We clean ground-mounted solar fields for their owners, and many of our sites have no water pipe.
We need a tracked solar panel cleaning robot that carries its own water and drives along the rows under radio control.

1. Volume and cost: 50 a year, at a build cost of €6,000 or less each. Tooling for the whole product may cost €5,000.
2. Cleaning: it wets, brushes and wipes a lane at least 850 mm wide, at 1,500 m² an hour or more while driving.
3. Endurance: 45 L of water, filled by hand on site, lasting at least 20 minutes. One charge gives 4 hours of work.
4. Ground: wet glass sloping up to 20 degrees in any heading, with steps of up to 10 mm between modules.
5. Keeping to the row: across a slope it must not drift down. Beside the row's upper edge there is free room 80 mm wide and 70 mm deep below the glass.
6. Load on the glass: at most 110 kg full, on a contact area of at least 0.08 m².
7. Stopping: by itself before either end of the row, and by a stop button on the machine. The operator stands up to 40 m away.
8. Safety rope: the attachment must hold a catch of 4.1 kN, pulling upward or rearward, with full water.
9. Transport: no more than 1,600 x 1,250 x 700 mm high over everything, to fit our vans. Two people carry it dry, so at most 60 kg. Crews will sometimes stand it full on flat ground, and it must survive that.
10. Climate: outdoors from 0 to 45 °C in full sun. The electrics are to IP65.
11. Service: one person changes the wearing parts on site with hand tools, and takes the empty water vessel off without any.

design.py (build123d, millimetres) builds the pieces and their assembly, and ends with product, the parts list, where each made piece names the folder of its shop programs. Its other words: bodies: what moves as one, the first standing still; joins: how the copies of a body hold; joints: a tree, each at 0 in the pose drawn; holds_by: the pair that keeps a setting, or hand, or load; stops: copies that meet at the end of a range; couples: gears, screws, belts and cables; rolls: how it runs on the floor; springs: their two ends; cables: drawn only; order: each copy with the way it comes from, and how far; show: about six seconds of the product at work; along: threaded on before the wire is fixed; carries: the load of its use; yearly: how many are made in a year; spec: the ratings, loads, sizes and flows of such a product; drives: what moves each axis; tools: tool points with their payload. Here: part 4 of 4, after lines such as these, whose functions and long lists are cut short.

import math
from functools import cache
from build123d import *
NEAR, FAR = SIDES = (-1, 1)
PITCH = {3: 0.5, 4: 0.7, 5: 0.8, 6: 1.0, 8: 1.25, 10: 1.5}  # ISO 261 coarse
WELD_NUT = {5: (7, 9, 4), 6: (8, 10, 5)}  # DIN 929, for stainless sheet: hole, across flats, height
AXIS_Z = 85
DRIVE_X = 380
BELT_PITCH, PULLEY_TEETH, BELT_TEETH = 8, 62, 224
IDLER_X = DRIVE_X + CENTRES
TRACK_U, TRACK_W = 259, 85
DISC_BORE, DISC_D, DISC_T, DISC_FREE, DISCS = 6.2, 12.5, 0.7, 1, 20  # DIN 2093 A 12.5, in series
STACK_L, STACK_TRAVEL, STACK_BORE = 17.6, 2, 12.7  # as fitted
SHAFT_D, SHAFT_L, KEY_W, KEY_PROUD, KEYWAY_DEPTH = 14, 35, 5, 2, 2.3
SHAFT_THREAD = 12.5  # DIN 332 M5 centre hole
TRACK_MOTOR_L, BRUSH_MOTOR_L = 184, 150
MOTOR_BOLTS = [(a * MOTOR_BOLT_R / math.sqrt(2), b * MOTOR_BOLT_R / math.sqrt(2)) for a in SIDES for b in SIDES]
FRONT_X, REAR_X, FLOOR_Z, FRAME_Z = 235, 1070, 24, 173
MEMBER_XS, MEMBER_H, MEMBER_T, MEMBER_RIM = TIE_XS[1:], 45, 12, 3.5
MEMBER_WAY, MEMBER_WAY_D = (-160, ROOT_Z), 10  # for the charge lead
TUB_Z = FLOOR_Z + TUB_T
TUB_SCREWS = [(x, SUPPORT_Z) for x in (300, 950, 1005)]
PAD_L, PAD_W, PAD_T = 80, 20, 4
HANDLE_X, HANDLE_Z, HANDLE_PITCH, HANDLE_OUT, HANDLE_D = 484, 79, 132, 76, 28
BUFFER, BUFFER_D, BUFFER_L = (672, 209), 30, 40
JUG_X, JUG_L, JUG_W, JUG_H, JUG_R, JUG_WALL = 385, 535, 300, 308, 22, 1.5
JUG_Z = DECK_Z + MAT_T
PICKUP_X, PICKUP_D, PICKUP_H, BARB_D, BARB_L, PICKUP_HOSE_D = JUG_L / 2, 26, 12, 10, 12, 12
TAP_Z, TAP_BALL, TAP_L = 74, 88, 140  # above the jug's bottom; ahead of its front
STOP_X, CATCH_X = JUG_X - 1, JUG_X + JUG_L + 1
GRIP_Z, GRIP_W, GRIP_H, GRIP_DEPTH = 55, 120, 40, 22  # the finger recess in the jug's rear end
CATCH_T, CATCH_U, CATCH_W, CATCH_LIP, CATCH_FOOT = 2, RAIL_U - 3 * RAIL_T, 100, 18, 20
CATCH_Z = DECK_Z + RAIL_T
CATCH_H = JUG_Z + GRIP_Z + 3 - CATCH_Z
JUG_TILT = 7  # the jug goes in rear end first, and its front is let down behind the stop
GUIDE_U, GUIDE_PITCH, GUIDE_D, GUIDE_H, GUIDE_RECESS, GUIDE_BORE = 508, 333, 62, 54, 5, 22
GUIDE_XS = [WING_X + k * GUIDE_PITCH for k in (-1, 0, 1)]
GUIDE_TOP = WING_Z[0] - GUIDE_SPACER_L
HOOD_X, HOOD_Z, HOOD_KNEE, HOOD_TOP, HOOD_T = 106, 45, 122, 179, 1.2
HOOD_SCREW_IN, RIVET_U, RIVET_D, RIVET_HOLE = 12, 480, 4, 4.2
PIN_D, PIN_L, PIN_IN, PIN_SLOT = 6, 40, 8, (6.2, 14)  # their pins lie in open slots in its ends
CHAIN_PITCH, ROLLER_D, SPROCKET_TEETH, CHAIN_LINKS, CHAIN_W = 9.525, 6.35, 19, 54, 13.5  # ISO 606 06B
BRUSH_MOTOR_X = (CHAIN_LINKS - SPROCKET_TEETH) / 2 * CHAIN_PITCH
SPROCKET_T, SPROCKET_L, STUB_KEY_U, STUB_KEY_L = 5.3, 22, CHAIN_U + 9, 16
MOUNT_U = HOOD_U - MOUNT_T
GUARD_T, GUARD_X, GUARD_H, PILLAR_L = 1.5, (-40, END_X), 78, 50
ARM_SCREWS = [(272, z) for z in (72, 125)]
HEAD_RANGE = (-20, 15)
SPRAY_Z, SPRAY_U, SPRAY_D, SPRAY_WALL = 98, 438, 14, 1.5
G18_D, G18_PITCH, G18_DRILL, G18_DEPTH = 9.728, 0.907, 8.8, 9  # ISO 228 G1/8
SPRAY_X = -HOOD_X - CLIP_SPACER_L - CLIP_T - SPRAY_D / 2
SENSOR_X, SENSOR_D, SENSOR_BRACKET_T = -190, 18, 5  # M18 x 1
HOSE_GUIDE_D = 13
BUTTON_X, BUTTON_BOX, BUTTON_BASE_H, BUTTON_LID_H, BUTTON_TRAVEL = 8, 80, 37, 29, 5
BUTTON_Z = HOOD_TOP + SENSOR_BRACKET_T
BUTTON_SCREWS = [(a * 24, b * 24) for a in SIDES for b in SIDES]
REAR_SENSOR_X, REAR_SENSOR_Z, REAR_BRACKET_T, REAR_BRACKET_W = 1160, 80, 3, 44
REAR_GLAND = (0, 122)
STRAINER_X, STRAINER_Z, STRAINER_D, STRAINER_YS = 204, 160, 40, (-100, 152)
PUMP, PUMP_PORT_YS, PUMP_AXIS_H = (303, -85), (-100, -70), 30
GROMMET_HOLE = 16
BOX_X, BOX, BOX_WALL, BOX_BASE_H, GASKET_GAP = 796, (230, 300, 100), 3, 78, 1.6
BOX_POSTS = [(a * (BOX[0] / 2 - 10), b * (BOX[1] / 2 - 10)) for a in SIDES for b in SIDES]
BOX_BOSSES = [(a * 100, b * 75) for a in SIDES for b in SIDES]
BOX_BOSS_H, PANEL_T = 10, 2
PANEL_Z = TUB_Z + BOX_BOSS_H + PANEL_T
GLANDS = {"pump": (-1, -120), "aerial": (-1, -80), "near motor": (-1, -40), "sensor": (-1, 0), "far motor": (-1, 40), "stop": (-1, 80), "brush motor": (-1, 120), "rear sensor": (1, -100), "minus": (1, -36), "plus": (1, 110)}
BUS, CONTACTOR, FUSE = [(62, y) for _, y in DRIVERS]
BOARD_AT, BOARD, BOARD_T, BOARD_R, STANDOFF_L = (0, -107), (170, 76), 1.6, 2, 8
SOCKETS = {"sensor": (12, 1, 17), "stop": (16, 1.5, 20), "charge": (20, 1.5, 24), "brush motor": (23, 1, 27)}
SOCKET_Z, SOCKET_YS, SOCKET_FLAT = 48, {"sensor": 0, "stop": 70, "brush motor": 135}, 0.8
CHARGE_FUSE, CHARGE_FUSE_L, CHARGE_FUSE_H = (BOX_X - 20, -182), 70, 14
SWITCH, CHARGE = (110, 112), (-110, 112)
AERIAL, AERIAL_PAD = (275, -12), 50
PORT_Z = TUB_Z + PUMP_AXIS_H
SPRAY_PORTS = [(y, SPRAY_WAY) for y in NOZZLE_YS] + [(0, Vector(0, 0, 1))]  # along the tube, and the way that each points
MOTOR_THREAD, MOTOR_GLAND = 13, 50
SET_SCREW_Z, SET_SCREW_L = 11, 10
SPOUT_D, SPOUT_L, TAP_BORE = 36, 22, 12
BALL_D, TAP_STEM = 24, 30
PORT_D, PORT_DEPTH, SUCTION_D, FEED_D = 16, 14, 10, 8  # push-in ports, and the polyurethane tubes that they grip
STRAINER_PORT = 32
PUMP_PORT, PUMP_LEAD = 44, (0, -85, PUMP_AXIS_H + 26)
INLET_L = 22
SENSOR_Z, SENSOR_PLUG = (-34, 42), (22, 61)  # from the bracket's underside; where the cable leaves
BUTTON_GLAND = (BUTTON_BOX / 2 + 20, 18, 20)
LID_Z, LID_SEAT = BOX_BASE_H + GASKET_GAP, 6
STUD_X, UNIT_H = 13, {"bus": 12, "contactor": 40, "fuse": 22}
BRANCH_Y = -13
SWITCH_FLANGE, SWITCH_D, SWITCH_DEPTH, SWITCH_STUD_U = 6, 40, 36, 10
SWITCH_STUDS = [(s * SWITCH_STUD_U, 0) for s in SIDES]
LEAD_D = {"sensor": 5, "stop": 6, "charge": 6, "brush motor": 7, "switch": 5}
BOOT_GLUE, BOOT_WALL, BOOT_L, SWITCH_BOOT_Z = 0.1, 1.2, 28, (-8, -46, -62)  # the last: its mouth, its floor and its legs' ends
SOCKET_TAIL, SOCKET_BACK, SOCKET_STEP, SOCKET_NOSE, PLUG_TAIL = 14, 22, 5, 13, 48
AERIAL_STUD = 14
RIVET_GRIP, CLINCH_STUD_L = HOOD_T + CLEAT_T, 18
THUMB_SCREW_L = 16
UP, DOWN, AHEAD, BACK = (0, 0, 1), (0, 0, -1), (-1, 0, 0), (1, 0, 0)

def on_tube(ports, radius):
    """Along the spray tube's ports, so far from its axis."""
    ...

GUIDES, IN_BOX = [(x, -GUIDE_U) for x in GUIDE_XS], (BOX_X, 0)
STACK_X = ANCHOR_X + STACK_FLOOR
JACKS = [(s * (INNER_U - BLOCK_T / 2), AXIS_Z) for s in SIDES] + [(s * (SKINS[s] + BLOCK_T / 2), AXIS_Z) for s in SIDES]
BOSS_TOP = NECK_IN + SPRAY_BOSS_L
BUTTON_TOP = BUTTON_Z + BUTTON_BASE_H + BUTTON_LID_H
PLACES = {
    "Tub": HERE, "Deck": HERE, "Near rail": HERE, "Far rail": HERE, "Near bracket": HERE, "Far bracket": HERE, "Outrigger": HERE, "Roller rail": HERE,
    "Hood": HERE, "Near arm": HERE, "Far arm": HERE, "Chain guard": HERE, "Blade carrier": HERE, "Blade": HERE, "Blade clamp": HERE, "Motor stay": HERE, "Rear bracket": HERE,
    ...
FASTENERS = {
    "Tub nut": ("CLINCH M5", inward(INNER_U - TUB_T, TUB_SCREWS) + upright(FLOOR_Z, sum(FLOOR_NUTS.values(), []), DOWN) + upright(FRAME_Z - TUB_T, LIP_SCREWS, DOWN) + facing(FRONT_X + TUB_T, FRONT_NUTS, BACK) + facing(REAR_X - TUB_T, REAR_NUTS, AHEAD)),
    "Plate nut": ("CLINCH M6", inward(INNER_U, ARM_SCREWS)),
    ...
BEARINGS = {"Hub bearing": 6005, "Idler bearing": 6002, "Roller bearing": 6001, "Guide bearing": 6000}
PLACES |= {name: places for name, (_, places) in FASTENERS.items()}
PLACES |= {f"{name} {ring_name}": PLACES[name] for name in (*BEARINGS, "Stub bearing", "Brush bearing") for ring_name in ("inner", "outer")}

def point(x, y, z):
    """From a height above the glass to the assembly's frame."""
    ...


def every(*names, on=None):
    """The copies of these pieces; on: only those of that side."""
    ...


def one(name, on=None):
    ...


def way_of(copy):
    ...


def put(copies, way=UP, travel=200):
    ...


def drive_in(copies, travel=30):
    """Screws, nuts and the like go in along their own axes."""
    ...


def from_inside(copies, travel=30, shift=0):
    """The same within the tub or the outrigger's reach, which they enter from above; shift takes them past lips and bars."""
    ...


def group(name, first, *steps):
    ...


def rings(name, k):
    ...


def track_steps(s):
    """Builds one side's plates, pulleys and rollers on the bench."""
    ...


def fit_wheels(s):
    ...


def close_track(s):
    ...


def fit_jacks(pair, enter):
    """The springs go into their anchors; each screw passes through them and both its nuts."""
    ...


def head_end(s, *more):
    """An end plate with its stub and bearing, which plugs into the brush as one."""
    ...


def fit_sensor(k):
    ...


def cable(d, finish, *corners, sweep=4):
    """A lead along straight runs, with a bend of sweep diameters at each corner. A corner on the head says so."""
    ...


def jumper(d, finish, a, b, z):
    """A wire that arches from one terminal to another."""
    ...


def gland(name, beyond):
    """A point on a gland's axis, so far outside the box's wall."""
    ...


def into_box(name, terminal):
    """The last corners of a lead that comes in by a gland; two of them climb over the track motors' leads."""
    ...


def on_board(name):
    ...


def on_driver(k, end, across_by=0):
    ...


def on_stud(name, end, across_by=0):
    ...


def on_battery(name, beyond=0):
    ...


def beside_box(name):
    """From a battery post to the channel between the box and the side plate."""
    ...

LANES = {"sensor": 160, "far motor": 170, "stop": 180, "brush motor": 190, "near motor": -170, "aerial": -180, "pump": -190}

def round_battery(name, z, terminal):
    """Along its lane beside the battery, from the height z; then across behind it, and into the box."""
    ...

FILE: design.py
def from_motor(name, terminal):
    """Up from a track motor's gland, and out to its lane."""
    y, z = GLANDS[name][1], AXIS_Z + MOTOR_GLAND
    return [(DRIVE_X, y, z), (DRIVE_X, y, z + 28), (DRIVE_X, LANES[name], z), *round_battery(name, z, terminal)]


def from_socket(name, terminal):
    """From a socket in the front wall out to its lane, and under the track motor."""
    x = FRONT_X + BOOT_L + 37 + 1.5 * (190 - LANES[name])
    return [(FRONT_X + SOCKET_BACK, SOCKET_YS[name], SOCKET_Z), (x, SOCKET_YS[name], SOCKET_Z), (x, LANES[name], SOCKET_Z), *round_battery(name, SOCKET_Z, terminal)]


def to_plug(name):
    y = SOCKET_YS[name]
    return [(FRONT_X - 95, y, SOCKET_Z), (FRONT_X - PLUG_TAIL, y, SOCKET_Z)]


def inside(d, pitch, start, end):
    return {"male": False, "d": d, "pitch": pitch, "from": list(start), "to": list(end)}


def outside(d, pitch, start, end):
    return {**inside(d, pitch, start, end), "male": True}


def tapped(d, spots, z0, z1):
    return [inside(d, PITCH[d], (*spot, z0), (*spot, z1)) for spot in spots]


def along_z(z0, z1):
    return (0, 0, z0), (0, 0, z1)


def made(name, material, finish, **more):
    return {name: {"folder": name.lower().replace(" ", "_"), "material": material, "finish": finish, **more}}


def bought(name, article, material, finish, grams, **more):
    return {name: {"bought": article, "material": material, "finish": finish, "grams": grams, **more}}


def connector(name, article, grams, socket, lock_nut, plug, plug_is="cable plug"):
    """A panel socket, its lock nut and boot, and what is screwed onto it."""
    (d, pitch, _), plastic = SOCKETS[name], ("PA6-GF30 V0", "black plastic")
    return (bought(socket, f"keyed panel socket M{d}, {article}, IP67", *plastic, grams, threads=[outside(d, pitch, *along_z(0, -SOCKET_TAIL)), outside(d, 1, *along_z(SOCKET_NOSE, 3))])
            | bought(lock_nut, f"lock nut M{d} x {pitch}", "PA6", "black plastic", 1, threads=[inside(d, pitch, *along_z(0, 5))])
            | bought(f"{socket} boot", f"adhesive-lined sealing boot for an M{d} socket and a {LEAD_D[name]} mm lead, IP67", "rubber EPDM", "black rubber", round(d / 12, 1))
            | bought(plug, f"{plug_is} M{d}, {article}, IP67", *plastic, grams, threads=[inside(d, 1, *along_z(4, SOCKET_NOSE))]))


NAMES = {NEAR: "left", FAR: "right"}
STAINLESS, FREE_STAINLESS, ACETAL = "stainless steel 304", "stainless steel 303", "acetal (POM)"
ALU_SHEET, ALU, HARD_ALU = "aluminium 5052-H32", "aluminium 6061-T6", "aluminium 7075-T6"
STEEL, BRIGHT, BLACK, WHITE = "stainless steel", "aluminium", "black anodised", "#f0f0ea plastic"
RED_WIRE, BLACK_WIRE, SIGNAL_WIRE, HOSE = "red rubber", "black rubber", "grey rubber", "#e6e9ea plastic"
TRACK_MOTOR = "brushless gear motor 48 V 200 W, 40:1, 75 rpm, 60 frame, Hall sensors, 24 V spring brake, IP65"
BRUSH_GEARMOTOR = "brushless gear motor 48 V 180 W, 12.5:1, 240 rpm, 60 frame, Hall sensors, IP65"
TRACK_BELT = f"endless timing belt HTD {BELT_PITCH}M-{BELT_PITCH * BELT_TEETH}, {TRACK_W} wide, with K13 guide rib and Shore A30 cover"
BRUSH_BEARING = "self-aligning ball bearing 2202-2RS, 15 x 35 x 14, stainless"
STUB_BEARING = "self-aligning ball bearing 2201-2RS, 12 x 32 x 14, stainless"
STATION = "push-button station IP65: 22 mm emergency stop 24 V 6 A, start button, cable gland, M5 brass inserts"
JUG = "blow-moulded water jug 45 L with grip, finger recess and vented screw cap"
TAP = "ball tap with union nut, 10 mm hose barb and 10 mm push-in elbow"
MAIN_SWITCH = "rotary battery switch 60 V 50 A IP65"
MOTOR_THREADS = tapped(5, MOTOR_BOLTS, 0, -MOTOR_THREAD)
SPOUT = [(0, 0, TAP_Z), (-SPOUT_L, 0, TAP_Z)]

PIECES = [
    *[made(name, ALU_SHEET, BRIGHT) for name in ("Tub", "Inner plate", "Far plate", "Deck", "Near rail", "Far rail", "Near bracket", "Far bracket", "Jug stop", "Jug catch", "Near arm", "Far arm", "Chain guard",
                                                 "Sensor bracket", "Motor mount", "Blade carrier", "Blade clamp", "Scraper arm", "Battery strap", "Gear plate", "Outrigger", "Roller rail", "Motor stay", "Rear bracket")],
    *[made(name, STAINLESS, STEEL) for name in ("Hood", "Hood cleat", "End plate", "Spray tube", "Spray boss", "Spray plug", "Tension nut")],
    *[made(name, FREE_STAINLESS, STEEL) for name in ("Free stub", "Driven stub", "Guide stem")],
    *[made(name, ACETAL, WHITE) for name in ("Pulley", "Support roller", "Guide roller")],
    *[made(name, ALU, BLACK) for name in ("Bearing boss", "Brush housing", "Tension anchor", "Tension slider", "Near slider", "Far slider", "Guide spacer")],
    *[made(name, ALU, BRIGHT) for name in ("Outer plate", "Cross bar", "Tether bar", "Track bracket", "Cross member", "Outrigger rib", "Drive housing", "Idler hub", "Idler spacer", "Roller spacer", "Guide sleeve", "Clip spacer")],
    *[made(name, HARD_ALU, BRIGHT) for name in ("Drive hub", "Drive stub", "Roller axle", "Idler axle")],
    made("Blade", "silicone", "#f0f0ea rubber"),
    made("Mat", "foam", "black rubber"),
    made("Control board", "FR4", "green"),
    bought("Track motor", TRACK_MOTOR, ALU, BLACK, 2150, threads=MOTOR_THREADS),
    bought("Track motor shaft", TRACK_MOTOR, "alloy steel 42CrMo4", "steel", 80, threads=tapped(5, [(0, 0)], SHAFT_L, SHAFT_L - SHAFT_THREAD)),
    bought("Brush motor", BRUSH_GEARMOTOR, ALU, BLACK, 1700, threads=MOTOR_THREADS),
    bought("Brush motor shaft", BRUSH_GEARMOTOR, "alloy steel 42CrMo4", "steel", 80),
    bought("Belt", TRACK_BELT, "TPU", WHITE, 890),
    bought("Belt cover", TRACK_BELT, "rubber", "#26282a rubber", 560),
    bought("Brush", "roller brush 170 x 980, nylon bristles on a 50 core round an aluminium tube 30 x 2.5 with drive slots", "PA6", "#e4e2da plastic", 2100),
    bought("Sprocket", "sprocket 06B-1, 19 teeth, bore 14 with keyway", STAINLESS, STEEL, 210, threads=[inside(5, PITCH[5], (20, 0, SET_SCREW_Z), (SHAFT_D / 2 + KEYWAY_DEPTH, 0, SET_SCREW_Z))]),
    bought("Chain", f"roller chain 06B-1, {CHAIN_LINKS} links", STAINLESS, STEEL, 210),
    bought("Key", f"parallel key DIN 6885 A 5 x 5 x {STUB_KEY_L}", STAINLESS, STEEL, 3),
    bought("Handle", f"bridge handle, M8 bushes at {HANDLE_PITCH}", "PA6-GF30", "#d8281e plastic", 120, threads=tapped(8, [(s * HANDLE_PITCH / 2, 0) for s in SIDES], 0, 16)),
    bought("Pillar", f"hexagon spacer M5 x {PILLAR_L}, female at both ends", STAINLESS, STEEL, 16, threads=[inside(5, PITCH[5], *along_z(0, 11)), inside(5, PITCH[5], *along_z(PILLAR_L, PILLAR_L - 11))]),
    bought("Stud pillar", f"hexagon spacer M5 x {PILLAR_L}, male and female", STAINLESS, STEEL, 19, threads=[outside(5, PITCH[5], *along_z(0, -8)), inside(5, PITCH[5], *along_z(PILLAR_L, PILLAR_L - 11))]),
    bought("Jug", JUG, "copolyester", "#5f8fd0 clear plastic", 1350, threads=[outside(SPOUT_D, 3, SPOUT[1], SPOUT[0])]),
    bought("Cap", JUG, "PP", "#38a0dc plastic", 80),
    bought("Tap", TAP, "PP", WHITE, 80, threads=[inside(SPOUT_D, 3, *along_z(6, SPOUT_L))]),
    bought("Tap handle", TAP, "PP", "#d8281e plastic", 25),
    bought("Pickup", "weighted foot filter with 10 mm hose barb", "stainless steel 316", STEEL, 38),
    bought("Buffer", f"rubber buffer {BUFFER_D} x {BUFFER_L} with an M8 bush", "rubber EPDM", "black rubber", 40, threads=tapped(8, [(0, 0)], 0, 11)),
    bought("Strainer", "Y strainer G1/2, 80 mesh, with unions and 10 mm push-in elbows", "PVC", "#4a525c plastic", 300),
    bought("Pipe clip", f"snap pipe clip {STRAINER_D}", "PP", "#4a525c plastic", 10),
    bought("Pump", "diaphragm pump 24 V 25 W, 1.5 L/min at 3 bar, with push-in ports, check valve and 5 bar cut-out, IP65", "PA6-GF30", "black plastic", 520),
    bought("Hose grommet", f"grommet for a {GROMMET_HOLE} hole", "rubber EPDM", "black rubber", 1),
    bought("Bracket grommet", f"grommet for a {HOSE_GUIDE_D} hole", "rubber EPDM", "black rubber", 0.5),
    bought("Member grommet", f"grommet for a {MEMBER_WAY_D} hole", "rubber EPDM", "black rubber", 0.5),
    bought("Arm grommet", "grommet for a 26 hole", "rubber EPDM", "black rubber", 2),
    bought("Nozzle", "flat fan nozzle G1/8, 120 degrees, 0.25 L/min at 3 bar", FREE_STAINLESS, STEEL, 16, threads=[outside(G18_D, G18_PITCH, *along_z(0, -7))]),
    bought("Inlet fitting", "push-in fitting G1/8 to 8 mm hose", "stainless steel 316", STEEL, 16, threads=[outside(G18_D, G18_PITCH, *along_z(0, -7))]),
    bought("Spray clip", f"P-clip DIN 3016 {SPRAY_D} x 15", STAINLESS, STEEL, 6, flexible=True),
    bought("Edge sensor", "ultrasonic sensor M18 x 1, 30 to 300 mm, 24 V 30 mA, IP67", STAINLESS, STEEL, 60, threads=[outside(SENSOR_D, 1, *along_z(SENSOR_Z[0], SENSOR_Z[1] - 13)), outside(12, 1, *along_z(SENSOR_Z[1], SENSOR_Z[1] - 10))]),
    bought("Sensor nut", "sensor lock nut M18 x 1", STAINLESS, STEEL, 7, threads=[inside(SENSOR_D, 1, *along_z(0, 4))]),
    bought("Sensor plug", "angled plug M12, A-coded", "PA6", "black plastic", 15, threads=[inside(12, 1, *along_z(SENSOR_Z[1] - 8, SENSOR_Z[1]))]),
    bought("Button base", STATION, "PC", "#d5d9da plastic", 75, threads=tapped(5, BUTTON_SCREWS, 0, 12)),
    bought("Button lid", STATION, "PC", "#f5d020 plastic", 85),
    bought("Stop button", STATION, "PC", "#d8281e plastic", 20),
    bought("Start button", STATION, "PC", "#3cae84 plastic", 15),
    bought("Battery", "LiFePO4 battery pack 44.8 V 20 Ah with protection board, thermistor, 40 A fuse and sealed plugs, IP65", "ABS", "#1c1d20 plastic", 7200),
    bought("Control box", "enclosure 300 x 230 x 100, IP65, base with M4 brass inserts, supplied with its gland holes", "PC", "#3a3d40 plastic", 620,
           threads=tapped(4, BOX_POSTS, LID_Z, LID_Z - 13) + tapped(4, BOX_BOSSES, BOX_BOSS_H, BOX_BOSS_H - 8)),
    bought("Box lid", "enclosure 300 x 230 x 100, IP65, lid", "PC", "#3a3d40 plastic", 310),
    bought("Box gasket", "enclosure 300 x 230 x 100, IP65, gasket", "rubber EPDM", "black rubber", 6),
    bought("Motor driver", "brushless motor driver 24 to 60 V, 10 A, 20 A peak, Hall inputs, RS-485, 24 V enable input", ALU, BLACK, 140),
    bought("Bus block", "bus block 60 V 60 A", "PA6-GF30 V0", "black plastic", 35),
    bought("Contactor", "DC contactor 80 V 50 A, coil 24 V 3 W", "PBT-GF30 V0", "black plastic", 120),
    bought("Fuse holder", "two-way fuse holder 58 V, with a 30 A MIDI fuse and a 5 A blade fuse", "PA6-GF30 V0", "black plastic", 48),
    bought("Charge fuse", "sealed in-line charge guard 60 V: 10 A fuse and blocking diode, IP67", "PA6-GF30 V0", "black plastic", 40),
    bought("Main switch", MAIN_SWITCH, "PA6-GF30 V0", "black plastic", 90),
    bought("Switch knob", MAIN_SWITCH, "PA6-GF30 V0", "#d8281e plastic", 15),
    bought("Switch boot", f"adhesive-lined two-leg sealing boot {SWITCH_D} mm, IP67", "rubber EPDM", "black rubber", 15),
    connector("stop", "4 poles, 24 V 5 A", 14, "Socket", "Socket nut", "Plug"),
    connector("sensor", "3 poles, 24 V 4 A", 9, "Sensor socket", "Sensor socket nut", "Sensor lead plug"),
    connector("brush motor", "3 + 5 poles, 60 V 20 A", 28, "Motor socket", "Motor socket nut", "Motor plug"),
    connector("charge", "2 poles, 60 V 15 A", 14, "Charge socket", "Charge socket nut", "Socket cap", "sealing cap"),
    bought("Gland nut", "lock nut M16 x 1.5", "PA6", "black plastic", 1, threads=[inside(16, 1.5, *along_z(0, 5))]),
    bought("Aerial", "puck aerial 433 MHz, IP67", "ASA", "black plastic", 35, threads=[outside(12, 1, *along_z(0, -AERIAL_STUD))]),
    bought("Aerial nut", "lock nut M12 x 1", STAINLESS, STEEL, 4, threads=[inside(12, 1, *along_z(0, 4))]),
    bought("Tether eye", f"folding pad eye {PAD_L} x {PAD_W}, 8 mm ring, 7.5 kN working load", "stainless steel 316", STEEL, 80),
    bought("Deck screw", f"knurled thumb screw DIN 464 M5 x {THUMB_SCREW_L}", FREE_STAINLESS, STEEL, 16, threads=[outside(5, PITCH[5], *along_z(0, -THUMB_SCREW_L))]),
    *[bought(name, f"hexagon weld nut DIN 929 M{d}", STAINLESS, STEEL, grams, threads=[inside(d, PITCH[d], *along_z(-0.7, WELD_NUT[d][2]))])
      for name, d, grams in (("Hood nut", 5, 1.7), ("Cleat nut", 5, 1.7), ("End plate nut", 5, 1.7), ("Hood arm nut", 6, 2.5))],
    *[bought(f"Brush bearing {ring_name}", BRUSH_BEARING, "stainless steel 420", STEEL, grams) for ring_name, grams in (("inner", 14), ("outer", 44))],
    *[bought(f"Stub bearing {ring_name}", STUB_BEARING, "stainless steel 420", STEEL, grams) for ring_name, grams in (("inner", 10), ("outer", 43))],
    bought("Spring stack", f"stack of {DISCS} disc springs DIN 2093 A {DISC_D}, 1.4568, free length {DISCS * DISC_FREE}, 355 N at {STACK_L}", "stainless spring steel 301", STEEL, 10),
    bought("Cross pin", f"slotted spring pin ISO 8752 {PIN_D} x {PIN_L}", "stainless spring steel 301", STEEL, 5.5),
    {"Gland": {"bought": "GLAND M16", "finish": "black plastic"}, "Standoff": {"bought": f"STANDOFF M3x{STANDOFF_L}"}},
    {name: {"bought": size, "material": STAINLESS, "finish": STEEL} for name, (size, _) in FASTENERS.items()},
    {name: {"bought": size, "material": STAINLESS, "finish": STEEL} for name, size in (("Hood rivet", f"RIVET {RIVET_D}x{RIVET_GRIP:g}"), ("Blade stud", f"STUD M5x{CLINCH_STUD_L}"))},
    *[bought(name, "large washer 5.3 x 15 x 1.2, ISO 7093", STAINLESS, STEEL, 1.5) for name in ("Idler washer", "Rail washer")],
    bought("Shaft washer", "extra large washer 5.5 x 18 x 2, ISO 7094", STAINLESS, STEEL, 3.6),
    {f"{name} {ring_name}": {"bought": f"BEARING {number}", "material": "stainless steel 420", "finish": STEEL} for name, number in BEARINGS.items() for ring_name in ("inner", "outer")},
]

BODIES = {
    "frame": ["Tub-1"],
    **{f"{NAMES[s]} drive": every("Pulley", on=s)[:1] + every("Track motor shaft", "Drive hub", "Drive stub", "Shaft washer", "Shaft screw", "Hub screw", "Hub bearing inner", "Stub bearing inner", on=s) for s in SIDES},
    **{f"{NAMES[s]} tensioner": every("Idler axle", "Idler spacer", "Idler bearing inner", "Tension slider", "Near slider", "Far slider", "Slider screw", "Jack screw", "Tension nut", "Jack nut", on=s) for s in SIDES},
    **{f"{NAMES[s]} idler": every("Pulley", on=s)[1:] + every("Idler hub", "Idler washer", "Idler screw", "Idler bearing outer", on=s) for s in SIDES},
    **{f"support roller {k}": [f"Support roller-{k}", f"Roller bearing outer-{2 * k - 1}", f"Roller bearing outer-{2 * k}"] for k in range(1, 7)},
    **{f"guide roller {k}": [f"Guide roller-{k}", f"Guide bearing outer-{2 * k - 1}", f"Guide bearing outer-{2 * k}"] for k in range(1, 4)},
    "head": every("Hood", "Hood cleat", "Hood rivet", "Cleat nut", "Hood nut", "Hood arm nut", "Hood screw", "End plate", "End plate nut", "Brush housing", "Brush bearing outer", "Flange screw", "Near arm", "Far arm", "Arm bolt", "Arm grommet",
                  "Motor mount", "Brush motor", "Reducer screw", "Mount screw", "Mount nut", "Motor stay", "Stay screw", "Stay nut", "Chain", "Pillar", "Stud pillar", "Chain guard", "Guard screw",
                  "Spray tube", "Spray boss", "Spray plug", "Nozzle", "Inlet fitting", "Spray clip", "Clip screw",
                  "Sensor bracket", "Bracket grommet", "Button base", "Button lid", "Start button", "Button screw")
            + ["Edge sensor-1", "Sensor plug-1"] + every("Sensor nut")[:2] + every("Clip spacer")[:2],
    "brush": every("Brush", "Free stub", "Driven stub", "Cross pin", "Brush bearing inner", "Key") + ["Sprocket-1", "Set screw-1"],
    "brush motor": ["Brush motor shaft-1", "Sprocket-2", "Set screw-2"],
    "stop button": ["Stop button-1"],
    "tap": ["Tap handle-1"],
    "main switch": ["Switch knob-1"],
}

WALL_SOCKETS = ("Socket", "Sensor socket", "Motor socket", "Charge socket")

ORDER = [
    group("tub", "Tub-1", *from_inside(every("Tub nut")[: 2 * len(TUB_SCREWS)], 5, -5), *drive_in(every("Tub nut")[2 * len(TUB_SCREWS):], 5)),
    *[group(f"guide {k}", f"Guide roller-{k}", put(rings("Guide bearing", 2 * k - 1), DOWN, 20), put(f"Guide sleeve-{k}", UP, 60), put(rings("Guide bearing", 2 * k), UP, 20),
            put(f"Guide stem-{k}", DOWN, 110), put(f"Guide spacer-{k}", UP, 40)) for k in (1, 2, 3)],
    group("outrigger", "Outrigger-1", *drive_in(every("Rail nut"), 5)),
    *track_steps(NEAR), *track_steps(FAR),
    group("gear plate", "Gear plate-1", put(every("Standoff", "Gear nut"), DOWN, 10), put(every("Motor driver", "Bus block", "Contactor", "Fuse holder"), UP, 30), *drive_in(every("Gear screw")),
          put("Control board-1", UP, 30), *drive_in(every("Board screw"))),
    group("control box", "Control box-1", put("@gear plate", UP, 90), *drive_in(every("Gear plate screw")), *drive_in(every("Gland")[:-1]), *from_inside(every("Gland nut")[:-1], 15)),
    *[group(f"{NAMES[s]} bracket", f"{end} bracket-1", *drive_in(every("Bracket nut", on=s), 5)) for s, end in zip(SIDES, ("Near", "Far"))],
    group("deck", "Deck-1", *drive_in(every("Deck nut"), 5), put(every("Near rail", "Far rail"), UP, 30), *[put(f"@{NAMES[s]} bracket", UP, 70) for s in SIDES], *drive_in(every("Rail screw")),
          put("Mat-1", UP, 20), put(every("Jug stop", "Jug catch"), UP, 30), *drive_in(every("Stop screw", "Cradle screw")), *drive_in(every("Buffer", "Buffer washer"), 10), *drive_in(every("Buffer bolt"))),
    group("spray bar", "Spray tube-1", *drive_in(every("Spray boss", "Spray plug"), 10), *drive_in(every("Nozzle", "Inlet fitting"), 15), {"put": every("Spray clip"), "in_place": "opened"}),
    group("brush motor", every("Brush motor", "Brush motor shaft"), put("Motor mount-1", (0, FAR, 0), 50), *drive_in(every("Reducer screw"))),
    *head_end(NEAR),
    *head_end(FAR, put("@brush motor", (0, NEAR, 0), 50), *drive_in(every("Mount screw")[:2]), *drive_in(every("Mount nut"))),
    group("far arm", "Far arm-1", *drive_in(every("Stay nut"), 5)),
    *[group(f"cleat {k}", cleat, *drive_in([f"Cleat nut-{k}"], 5)) for k, cleat in enumerate(every("Hood cleat"), 1)],
    group("head", "Hood-1", *drive_in(every("Hood nut", "Hood arm nut"), 5), *[put(f"@cleat {k}", way_of(cleat), 10) for k, cleat in enumerate(every("Hood cleat"), 1)], *drive_in(every("Hood rivet"), 10),
          put("Sensor bracket-1", UP, 20), put(every("Button base", "Button lid", "Stop button", "Start button"), UP, 20), *drive_in(every("Button screw")),
          put("Bracket grommet-1", UP, 10), *fit_sensor(1),
          put("Near arm-1", BACK, 20), put("@far arm", BACK, 20), *drive_in(every("Arm bolt")), *drive_in(every("Arm grommet"), 10),
          *drive_in(every("Clip spacer")[:2], 10), put("@spray bar", AHEAD, 20), *drive_in(every("Clip screw")),
          put("Brush-1", DOWN, 150), *[put(f"@{NAMES[s]} end", (0, s, 0), 220) for s in SIDES], *drive_in(every("Hood screw", "Stud pillar")),
          put("Motor stay-1", BACK, 30), *drive_in(every("Stay screw")), *drive_in(every("Mount screw")[2:]), *drive_in(every("Pillar")),
          put("Key-1", UP, 20), put(every("Sprocket"), (0, FAR, 0), 40), *drive_in(every("Set screw")), {"put": ["Chain-1"], "in_place": "opened"},  # at its connecting link
          put("Chain guard-1", (0, FAR, 0), 60), *drive_in(every("Guard screw"))),
    group("blade clamp", "Blade clamp-1", *drive_in(every("Clamp nut"), 5)),
    group("scraper", "Blade carrier-1", put(every("Blade stud"), AHEAD, 20), put("Blade-1", BACK, 30), *drive_in(every("Clip spacer")[2:]), put("@blade clamp", BACK, 30),
          put(every("Scraper arm"), AHEAD, 20), *drive_in(every("Blade screw", "Carrier screw", "Blade nut"))),
    group("jug", every("Jug", "Cap"), {"put": ["Pickup-1"], "path": [[0, 0, TAP_Z - JUG_WALL - PICKUP_H / 2], [-PICKUP_X - 60, 0, 0]]},  # through the spout
          put(every("Tap", "Tap handle"), AHEAD, 45)),
    *[group(name.lower(), f"{name}-1", put(f"{name} boot-1", [-v for v in way_of(f"{name}-1")], 20)) for name in WALL_SOCKETS],  # with their leads soldered on
    {"put": ["@tub"]},
    *[put(f"@{NAMES[s]} inner plate", (0, s, 0), 200) for s in SIDES], *drive_in(every("Tub screw")),
    {"put": ["Tether bar-1"], "path": [[-40, 0, 0], [0, 0, 60]]}, *drive_in(every("Tether bolt")),
    put(every("Cross member")), *drive_in(every("Member grommet"), 10), *fit_wheels(NEAR), *fit_wheels(FAR), *fit_jacks(slice(2), from_inside),
    *from_inside(every("Hose grommet"), 25), *[put(f"@{name.lower()}", way_of(f"{name}-1"), 50) for name in WALL_SOCKETS], *drive_in(every("Gland")[-1:], 20),
    *from_inside(every("Socket nut", "Sensor socket nut", "Motor socket nut", "Charge socket nut") + every("Gland nut")[-1:], 70),
    put(every("Main switch", "Switch knob"), BACK, 50), *drive_in(every("Switch screw", "Socket cap")), {"put": ["Switch boot-1"], "path": [[-35, 0, 0], [0, 0, 100]]},
    put("Aerial-1", UP, 20), *from_inside(every("Aerial nut"), 20, 45),
    put("Pump-1"), *drive_in(every("Pump screw")), put("Charge fuse-1"), *drive_in(every("Fuse screw")), put("@control box"), *drive_in(every("Box screw")),
    put("Battery-1"), put(every("Battery strap")), *drive_in(every("Strap screw")),
    put("Box gasket-1", UP, 10), put("Box lid-1", UP, 80), *drive_in(every("Lid screw")),  # once the leads are on their terminals
    put(every("Cross bar"), UP, 30), *drive_in(every("Bar screw")), put("Tether eye-1", UP, 30), *drive_in(every("Tether screw")),
    *close_track(NEAR), *close_track(FAR), *fit_jacks(slice(2, 4), drive_in),
    put("@deck", UP, 50), *drive_in(every("Deck screw")), put("Rear bracket-1", BACK, 20), *drive_in(every("Bracket screw")), *fit_sensor(2),
    *drive_in(every("Pipe clip")), *drive_in(every("Pipe clip screw")), put("Strainer-1", AHEAD, 60), *drive_in(every("Plug", "Sensor lead plug", "Motor plug"), 20),
    put("@head", AHEAD, 300), *drive_in(every("Arm washer"), 10), *drive_in(every("Arm screw")),
    put("@scraper", BACK, 30), *drive_in(every("Scraper screw")),
    {"put": ["@jug"], "turn": {"at": point(JUG_X + JUG_L, 0, JUG_Z + GRIP_Z - 4), "axis": [0, 1, 0], "angle": JUG_TILT}, "path": [[-CATCH_LIP - 5, 0, 0], [0, 0, 80]]},
]


def travel(distance):
    """The robot drives so far, and the guide rollers run along the module's edge."""
    return {"roll": distance, **{f"guide roller {k}": -round(math.degrees(2 * distance / GUIDE_D)) for k in (1, 2, 3)}}


TRACK_DRIVE = {"rated": 22, "peak": 44, "speed": 450, "brake": True}
ACROSS, SPRAY_INLET = [0, -1, 0], (SPRAY_X, 0, SPRAY_Z + BOSS_TOP + INLET_L)
TAP_OUTLET = (JUG_X - TAP_L, TAP_STEM, JUG_Z + TAP_Z)
PICKUP_Z = JUG_Z + JUG_WALL + PICKUP_H / 2
SWITCH_OUT, SWITCH_IN = ((SWITCH[0] + y, SWITCH[1]) for y, _ in SWITCH_STUDS)
CHARGE_LANE = (CHARGE_FUSE[1], TUB_Z + CHARGE_FUSE_H)

product = {
    "name": "Tracked solar panel cleaning robot with water jug",
    "yearly": 50,
    "pieces": {name: piece for entry in PIECES for name, piece in entry.items()},
    "bodies": BODIES,
    "joins": [
        *[[copy, sheet, "press"] for names, sheet in ((["Tub nut"], "Tub-1"), (["Deck nut"], "Deck-1"), (["Rail nut"], "Outrigger-1"), (["Stay nut"], "Far arm-1"),
                                                     (["Clamp nut"], "Blade clamp-1"), (["Blade stud"], "Blade carrier-1"), (["Standoff", "Gear nut"], "Gear plate-1")) for copy in every(*names)],
        *[[copy, one(sheet, s), "press"] for name, sheet in (("Plate nut", "Inner plate"), ("Hub bearing inner", "Drive hub"), ("Stub bearing inner", "Drive stub"), ("Idler bearing outer", "Idler hub"))
          for s in SIDES for copy in every(name, on=s)],
        *[[copy, "Hood-1", "weld"] for copy in every("Hood nut", "Hood arm nut")],  # projection welded
        *[[copy, cleat, "weld"] for copy, cleat in zip(every("Cleat nut"), every("Hood cleat"))],
        *[[copy, one("End plate", s), "weld"] for s in SIDES for copy in every("End plate nut", on=s)],
        *[[f"{kind} bearing outer-{k + 1}", f"{roller}-{k // 2 + 1}", "press"] for kind, roller in (("Roller", "Support roller"), ("Guide", "Guide roller")) for k in range(len(PLACES[f"{kind} bearing"]))],
        *[[f"{name}-{k}", host, "press"] for name, hosts in (("Bracket nut", ("Near bracket-1", "Far bracket-1")), ("Brush bearing inner", ("Free stub-1", "Driven stub-1")), ("Cross pin", ("Free stub-1", "Driven stub-1")))
          for k, host in enumerate(hosts, 1)],
        *[[copy, "Spray tube-1", "weld"] for copy in every("Spray boss", "Spray plug")],  # TIG
        *[[copy, "Spray tube-1", "clamp"] for copy in every("Spray clip")],
        *[["Strainer-1", copy, "snap"] for copy in every("Pipe clip")],
        *[[one("Belt cover", s), one("Belt", s), "glue"] for s in SIDES],  # bonded by the belt's maker
        *[[f"{name} boot-1", f"{name}-1", "glue"] for name in WALL_SOCKETS], ["Switch boot-1", "Main switch-1", "glue"],
        ["Mat-1", "Deck-1", "glue"], ["Jug-1", "Mat-1", "rests"], ["Pickup-1", "Jug-1", "rests"],
    ],
    "joints": [
        *[{"name": f"{NAMES[s]} tensioner", "type": "slide", "on": "frame", "moves": f"{NAMES[s]} tensioner", "at": point(IDLER_X, s * TRACK_U, AXIS_Z), "axis": AHEAD, "range": [0, STACK_TRAVEL], "holds_by": "load"}
          for s in SIDES],  # the belt's pull moves it against the springs
        *[{"name": f"{NAMES[s]} {name}", "type": "hinge", "on": on, "moves": f"{NAMES[s]} {body}", "at": point(x, s * TRACK_U, AXIS_Z), "axis": ACROSS}
          for s in SIDES for name, on, body, x in (("track", "frame", "drive", DRIVE_X), ("idler", f"{NAMES[s]} tensioner", "idler", IDLER_X))],
        *[{"name": f"support roller {k}", "type": "hinge", "on": "frame", "moves": f"support roller {k}", "at": point(*place.position), "axis": ACROSS} for k, place in enumerate(PLACES["Support roller"], 1)],
        *[{"name": f"guide roller {k}", "type": "hinge", "on": "frame", "moves": f"guide roller {k}", "at": point(x, y, GUIDE_TOP - GUIDE_H / 2), "axis": UP} for k, (x, y) in enumerate(GUIDES, 1)],
        {"name": "head height", "type": "slide", "on": "frame", "moves": "head", "at": point(ARM_SCREWS[0][0], 0, AXIS_Z), "axis": UP, "range": HEAD_RANGE, "holds_by": ["Arm screw-1", "Near arm-1"]},
        {"name": "brush motor", "type": "hinge", "on": "head", "moves": "brush motor", "at": point(BRUSH_MOTOR_X, MOUNT_U, AXIS_Z), "axis": [0, 1, 0]},
        {"name": "brush", "type": "hinge", "on": "head", "moves": "brush", "at": point(0, 0, AXIS_Z), "axis": [0, 1, 0]},
        {"name": "stop button", "type": "slide", "on": "head", "moves": "stop button", "at": point(BUTTON_X, 0, BUTTON_TOP), "axis": DOWN, "range": [0, BUTTON_TRAVEL], "holds_by": ["Stop button-1", "Button lid-1"]},
        {"name": "tap", "type": "hinge", "on": "frame", "moves": "tap", "at": point(JUG_X - TAP_BALL, 0, JUG_Z + TAP_Z), "axis": UP, "range": [0, 90], "holds_by": ["Tap handle-1", "Tap-1"]},
        {"name": "main switch", "type": "hinge", "on": "frame", "moves": "main switch", "at": point(REAR_X, *SWITCH), "axis": BACK, "range": [0, 90], "holds_by": ["Switch knob-1", "Main switch-1"]},
    ],
    "stops": [{"joint": "head height", "at": end, "between": ["Near arm-1", "Arm screw-1"]} for end in HEAD_RANGE]
             + [{"joint": f"{NAMES[s]} tensioner", "at": STACK_TRAVEL, "between": [one("Tension nut", s), one("Tension anchor", s)]} for s in SIDES],
    "springs": [{"copy": copy, "from": ["frame", point(STACK_X, y, z)], "to": [f"{NAMES[FAR if y > 0 else NEAR]} tensioner", point(STACK_X + STACK_L, y, z)]} for copy, (y, z) in zip(every("Spring stack"), JACKS)],
    "couples": [
        *[{"follows": f"{NAMES[s]} idler", "drive": f"{NAMES[s]} track", "between": every("Pulley", on=s)[::-1], "belt": one("Belt", s)} for s in SIDES],
        *[{"follows": copy.lower().replace("-", " "), "drive": f"{NAMES[s]} track", "between": [copy, one("Pulley", s)], "belt": one("Belt", s)} for s in SIDES for copy in every("Support roller", on=s)],
        {"follows": "brush", "drive": "brush motor", "between": ["Sprocket-1", "Sprocket-2"], "belt": "Chain-1"},
    ],
    # With a full jug the robot weighs 96 kg. Up a 20 degree slope, with 70 N of drag and 0.5 m/s2, a track asks 17.4 N m,
    # and its cover a friction of 0.5 on the wet glass; it runs at 37 m/min, and back at 15 at most.
    "drives": [
        *[{"joint": f"{NAMES[s]} track", "by": every("Track motor", "Track motor shaft", on=s), **TRACK_DRIVE} for s in SIDES],
        {"joint": "brush motor", "by": ["Brush motor-1", "Brush motor shaft-1"], "rated": 6.4, "peak": 16, "speed": 1440, "brake": False},
    ],
    "rolls": {"along": AHEAD, "wheels": [[f"{NAMES[s]} track", one("Pulley", s)] for s in SIDES]},
    "tools": [{"on": "Jug-1", "at": point(JUG_X + JUG_L / 2, 0, JUG_Z + JUG_H / 2), "payload_kg": 45}],
    "carries": [{"on": ["Mat-1"], "newtons": 441}],
    # Supply rails
    #   44.8 V, 30 A: battery > main switch > 30 A fuse > contactor > three drivers (4.5 A each, 10 A peak); return by the bus block.
    #     The board first charges the drivers through a relay and 33 ohm, by the link lead, and closes the contactor at 90 %.
    #     It reads the link's voltage by the same lead, and won't start if that stays up with the contactor open.
    #   44.8 V, 5 A: main switch > 5 A fuse > control board.
    #   51 V, 10 A: charge socket > 10 A fuse and blocking diode > battery; the socket's pins are dead.
    #   24 V, 3 A: step-down converter on the control board. It feeds both edge sensors and the start button, and, through the stop button's
    #     closed contact, the drivers' enable inputs and what the board switches: contactor coil, precharge relay, both brakes and pump.
    #   3.3 V, 0.5 A: second converter, for the microcontroller, the radio and the RS-485 bus to the drivers.
    # Track motors: phases and Hall sensors to drivers 1 and 2 by a hybrid cable each; its brake pair runs on to the board.
    # Brush motor: phases and Hall sensors to driver 3, by a plug in the front wall. Front edge sensor and buttons: to the board, a plug each.
    # Rear edge sensor: to the board, by a gland in the rear wall. Each sensor stops the travel toward its end.
    # The stop button drops the contactor and the drivers' enable, each of which cuts all three drives; it also stops the pump and lets the brakes fall in.
    # Water: pick-up > tap > strainer > pump > spray bar. Nozzles and inlet are set with thread sealant, each fan along the tube.
    "cables": [
        cable(PICKUP_HOSE_D, HOSE, (JUG_X + BARB_L, 0, JUG_Z + TAP_Z), (JUG_X + 50, 0, JUG_Z + TAP_Z), (JUG_X + 130, 0, PICKUP_Z), (JUG_X + PICKUP_X - PICKUP_D / 2 - BARB_L, 0, PICKUP_Z), sweep=6),
        cable(SUCTION_D, HOSE, TAP_OUTLET, (TAP_OUTLET[0], 55, TAP_OUTLET[2]), (STRAINER_X, STRAINER_YS[1], 222), (STRAINER_X, STRAINER_YS[1], STRAINER_Z + STRAINER_PORT), sweep=3.2),
        cable(SUCTION_D, HOSE, (STRAINER_X, STRAINER_YS[0], STRAINER_Z - STRAINER_PORT), (STRAINER_X, PUMP_PORT_YS[0], PORT_Z), (PUMP[0] - PUMP_PORT, PUMP_PORT_YS[0], PORT_Z), sweep=3),
        cable(FEED_D, HOSE, (PUMP[0] - PUMP_PORT, PUMP_PORT_YS[1], PORT_Z), (160, PUMP_PORT_YS[1], PORT_Z), (150, -66, 160), (55, -62, 252, "head"), (-40, -52, 266, "head"), (SPRAY_X, 0, 228, "head"), (*SPRAY_INLET, "head"), sweep=10),
        cable(5, BLACK_WIRE, (SENSOR_X + SENSOR_PLUG[0], 0, HOOD_TOP + SENSOR_PLUG[1], "head"), (-140, 0, HOOD_TOP + SENSOR_PLUG[1], "head"), (-52, -62, 184, "head"), (40, -56, 194, "head"), (135, -38, 222, "head"), (160, -20, 170), *to_plug("sensor"), sweep=10),
        cable(6, BLACK_WIRE, (BUTTON_X + BUTTON_GLAND[0], BUTTON_GLAND[1], BUTTON_Z + BUTTON_GLAND[2], "head"), (105, BUTTON_GLAND[1], BUTTON_Z + BUTTON_GLAND[2], "head"), (150, 70, 190), *to_plug("stop"), sweep=6),
        cable(7, BLACK_WIRE, (BRUSH_MOTOR_X, MOUNT_U - BRUSH_MOTOR_L - 15, AXIS_Z, "head"), (BRUSH_MOTOR_X, 185, AXIS_Z, "head"), (128, 152, 100), (122, SOCKET_YS["brush motor"], SOCKET_Z), to_plug("brush motor")[1], sweep=3.2),
        cable(LEAD_D["sensor"], BLACK_WIRE, *from_socket("sensor", on_board("sensor"))),
        cable(LEAD_D["stop"], BLACK_WIRE, *from_socket("stop", on_board("stop")), sweep=3.2),
        cable(LEAD_D["brush motor"], BLACK_WIRE, *from_socket("brush motor", on_driver(2, -1, 10)), sweep=3),
        cable(7, BLACK_WIRE, *from_motor("near motor", on_driver(0, -1, -4)), sweep=3),
        cable(7, BLACK_WIRE, *from_motor("far motor", on_driver(1, -1)), sweep=3),
        cable(5, BLACK_WIRE, (PUMP[0], PUMP[1] + PUMP_LEAD[1], TUB_Z + PUMP_LEAD[2]), (PUMP[0], PUMP[1] + PUMP_LEAD[1], 122), (345, LANES["pump"], 122), *round_battery("pump", 122, on_board("pump"))),
        cable(5, BLACK_WIRE, (*AERIAL, FRAME_Z - AERIAL_STUD), (*AERIAL, 135), (AERIAL[0], LANES["aerial"], 135), *round_battery("aerial", 135, on_board("aerial"))),
        cable(5, BLACK_WIRE, (REAR_SENSOR_X - SENSOR_PLUG[0], 0, REAR_SENSOR_Z + SENSOR_PLUG[1]), (1125, 0, REAR_SENSOR_Z + SENSOR_PLUG[1]), (1105, *REAR_GLAND), (1025, *REAR_GLAND), gland("rear sensor", 110),
              gland("rear sensor", -136), (*on_board("rear sensor")[:2], AXIS_Z), on_board("rear sensor"), sweep=3.2),
        cable(5, BLACK_WIRE, *beside_box("minus"), (985, *beside_box("minus")[-1][1:]), gland("minus", 70), *into_box("minus", on_stud("bus", 1))),
        cable(LEAD_D["switch"], RED_WIRE, *beside_box("plus"), (935, *beside_box("plus")[-1][1:]), (980, *SWITCH_IN), (REAR_X - SWITCH_DEPTH, *SWITCH_IN)),
        cable(LEAD_D["switch"], RED_WIRE, (REAR_X - SWITCH_DEPTH, *SWITCH_OUT), (992, *SWITCH_OUT), gland("plus", 45), *into_box("plus", on_stud("fuse", 1))),
        cable(LEAD_D["charge"], BLACK_WIRE, on_battery("charge"), on_battery("charge", 10), (MEMBER_XS[0] - 12, *MEMBER_WAY), (MEMBER_XS[0] + 24, *MEMBER_WAY), (720, *CHARGE_LANE), (CHARGE_FUSE[0] - CHARGE_FUSE_L / 2, *CHARGE_LANE)),
        cable(LEAD_D["charge"], BLACK_WIRE, (CHARGE_FUSE[0] + CHARGE_FUSE_L / 2, *CHARGE_LANE), (835, *CHARGE_LANE), (MEMBER_XS[1] - 30, *MEMBER_WAY), (MEMBER_XS[1] + 27, *MEMBER_WAY), (1005, *CHARGE), (REAR_X - SOCKET_BACK, *CHARGE)),
        jumper(4, RED_WIRE, on_stud("fuse", -1), on_stud("contactor", 1), 102),
        *[jumper(3.5, RED_WIRE, on_stud("contactor", -1), on_driver(k, 1, 6), 102 + 4 * k) for k in range(3)],
        *[jumper(3.5, BLACK_WIRE, on_stud("bus", -1), on_driver(k, 1, -6), 88 + 4 * k) for k in range(3)],
        jumper(2.8, RED_WIRE, on_stud("fuse", 0, BRANCH_Y), on_board("supply"), 116),
        jumper(2.8, RED_WIRE, on_board("link"), on_stud("contactor", -1), 98),
        jumper(2.8, BLACK_WIRE, on_stud("bus", -1), on_board("supply"), 72),
        jumper(3, SIGNAL_WIRE, on_board("coil"), (BOX_X + CONTACTOR[0], CONTACTOR[1] - 14, PANEL_Z + UNIT_H["contactor"]), 114),
        jumper(3, SIGNAL_WIRE, on_board("near brake"), on_driver(0, -1, -20), 76),
        jumper(3, SIGNAL_WIRE, on_board("far brake"), on_driver(1, -1, -20), 112),
        jumper(3, SIGNAL_WIRE, on_board("bus"), on_driver(0, 1, -20), 76),
        *[jumper(3, SIGNAL_WIRE, on_driver(k, 1, 20), on_driver(k + 1, 1, -20), 76) for k in range(2)],
    ],
    "order": ORDER,
    "show": [
        {"move": {"head height": -15, "tap": 90}, "seconds": 0.8},
        {"move": {"main switch": 90}, "seconds": 0.4},
        {"move": {"brush motor": 360}, "seconds": 0.5},
        {"move": {"brush motor": 3240, **travel(1200)}, "seconds": 2, "steady": True},
        {"move": {"brush motor": 10440, **travel(0)}, "seconds": 5, "steady": True},
        {"move": {"main switch": 0, "tap": 0}, "seconds": 0.5},
    ],
    "spec": {
        "grams": 45000,
        "volts": 44.8, "watts": 210, "run_hours": 4,  # the mean draw at work, from 896 Wh
        "ip": 65,  # of box, battery, motors, pump and plugs; the tub is open, and drains
        "loads": [*[{"on": copy, "newtons": 322, "way": [0, -1, 0], "at": point(x, GUIDE_D / 2 - GUIDE_U, -18)} for copy, x in zip(every("Guide roller"), GUIDE_XS)],
                  {"on": "Handle-1", "newtons": 250, "way": UP}, *[{"on": "Tether eye-1", "newtons": 4100, "way": way} for way in (BACK, UP)],
                  *[{"on": "Jug stop-1", "newtons": 1970 / 2, "way": AHEAD, "at": point(STOP_X, s * 110, JUG_Z + JUG_R)} for s in SIDES],  # on either side of the tap
                  {"on": "Jug catch-1", "newtons": 430, "way": UP, "at": point(CATCH_X - CATCH_LIP / 2, 0, CATCH_Z + CATCH_H)}],
        "flows": [{"of": "water", "bar": 0.03, "in": point(JUG_X - SPOUT_L - 5, 0, TAP_OUTLET[2]), "out": point(TAP_OUTLET[0], TAP_STEM - 3, TAP_OUTLET[2]), "open": {"tap": 90}, "shut": {"tap": 0}, "bore": 6},
                  {"of": "water", "bar": 5, "in": point(SPRAY_X, 0, SPRAY_INLET[2] - 3), "out": point(*on_tube(SPRAY_PORTS[:1], BOSS_TOP + 5)[0].position), "bore": 3}],
    },
}
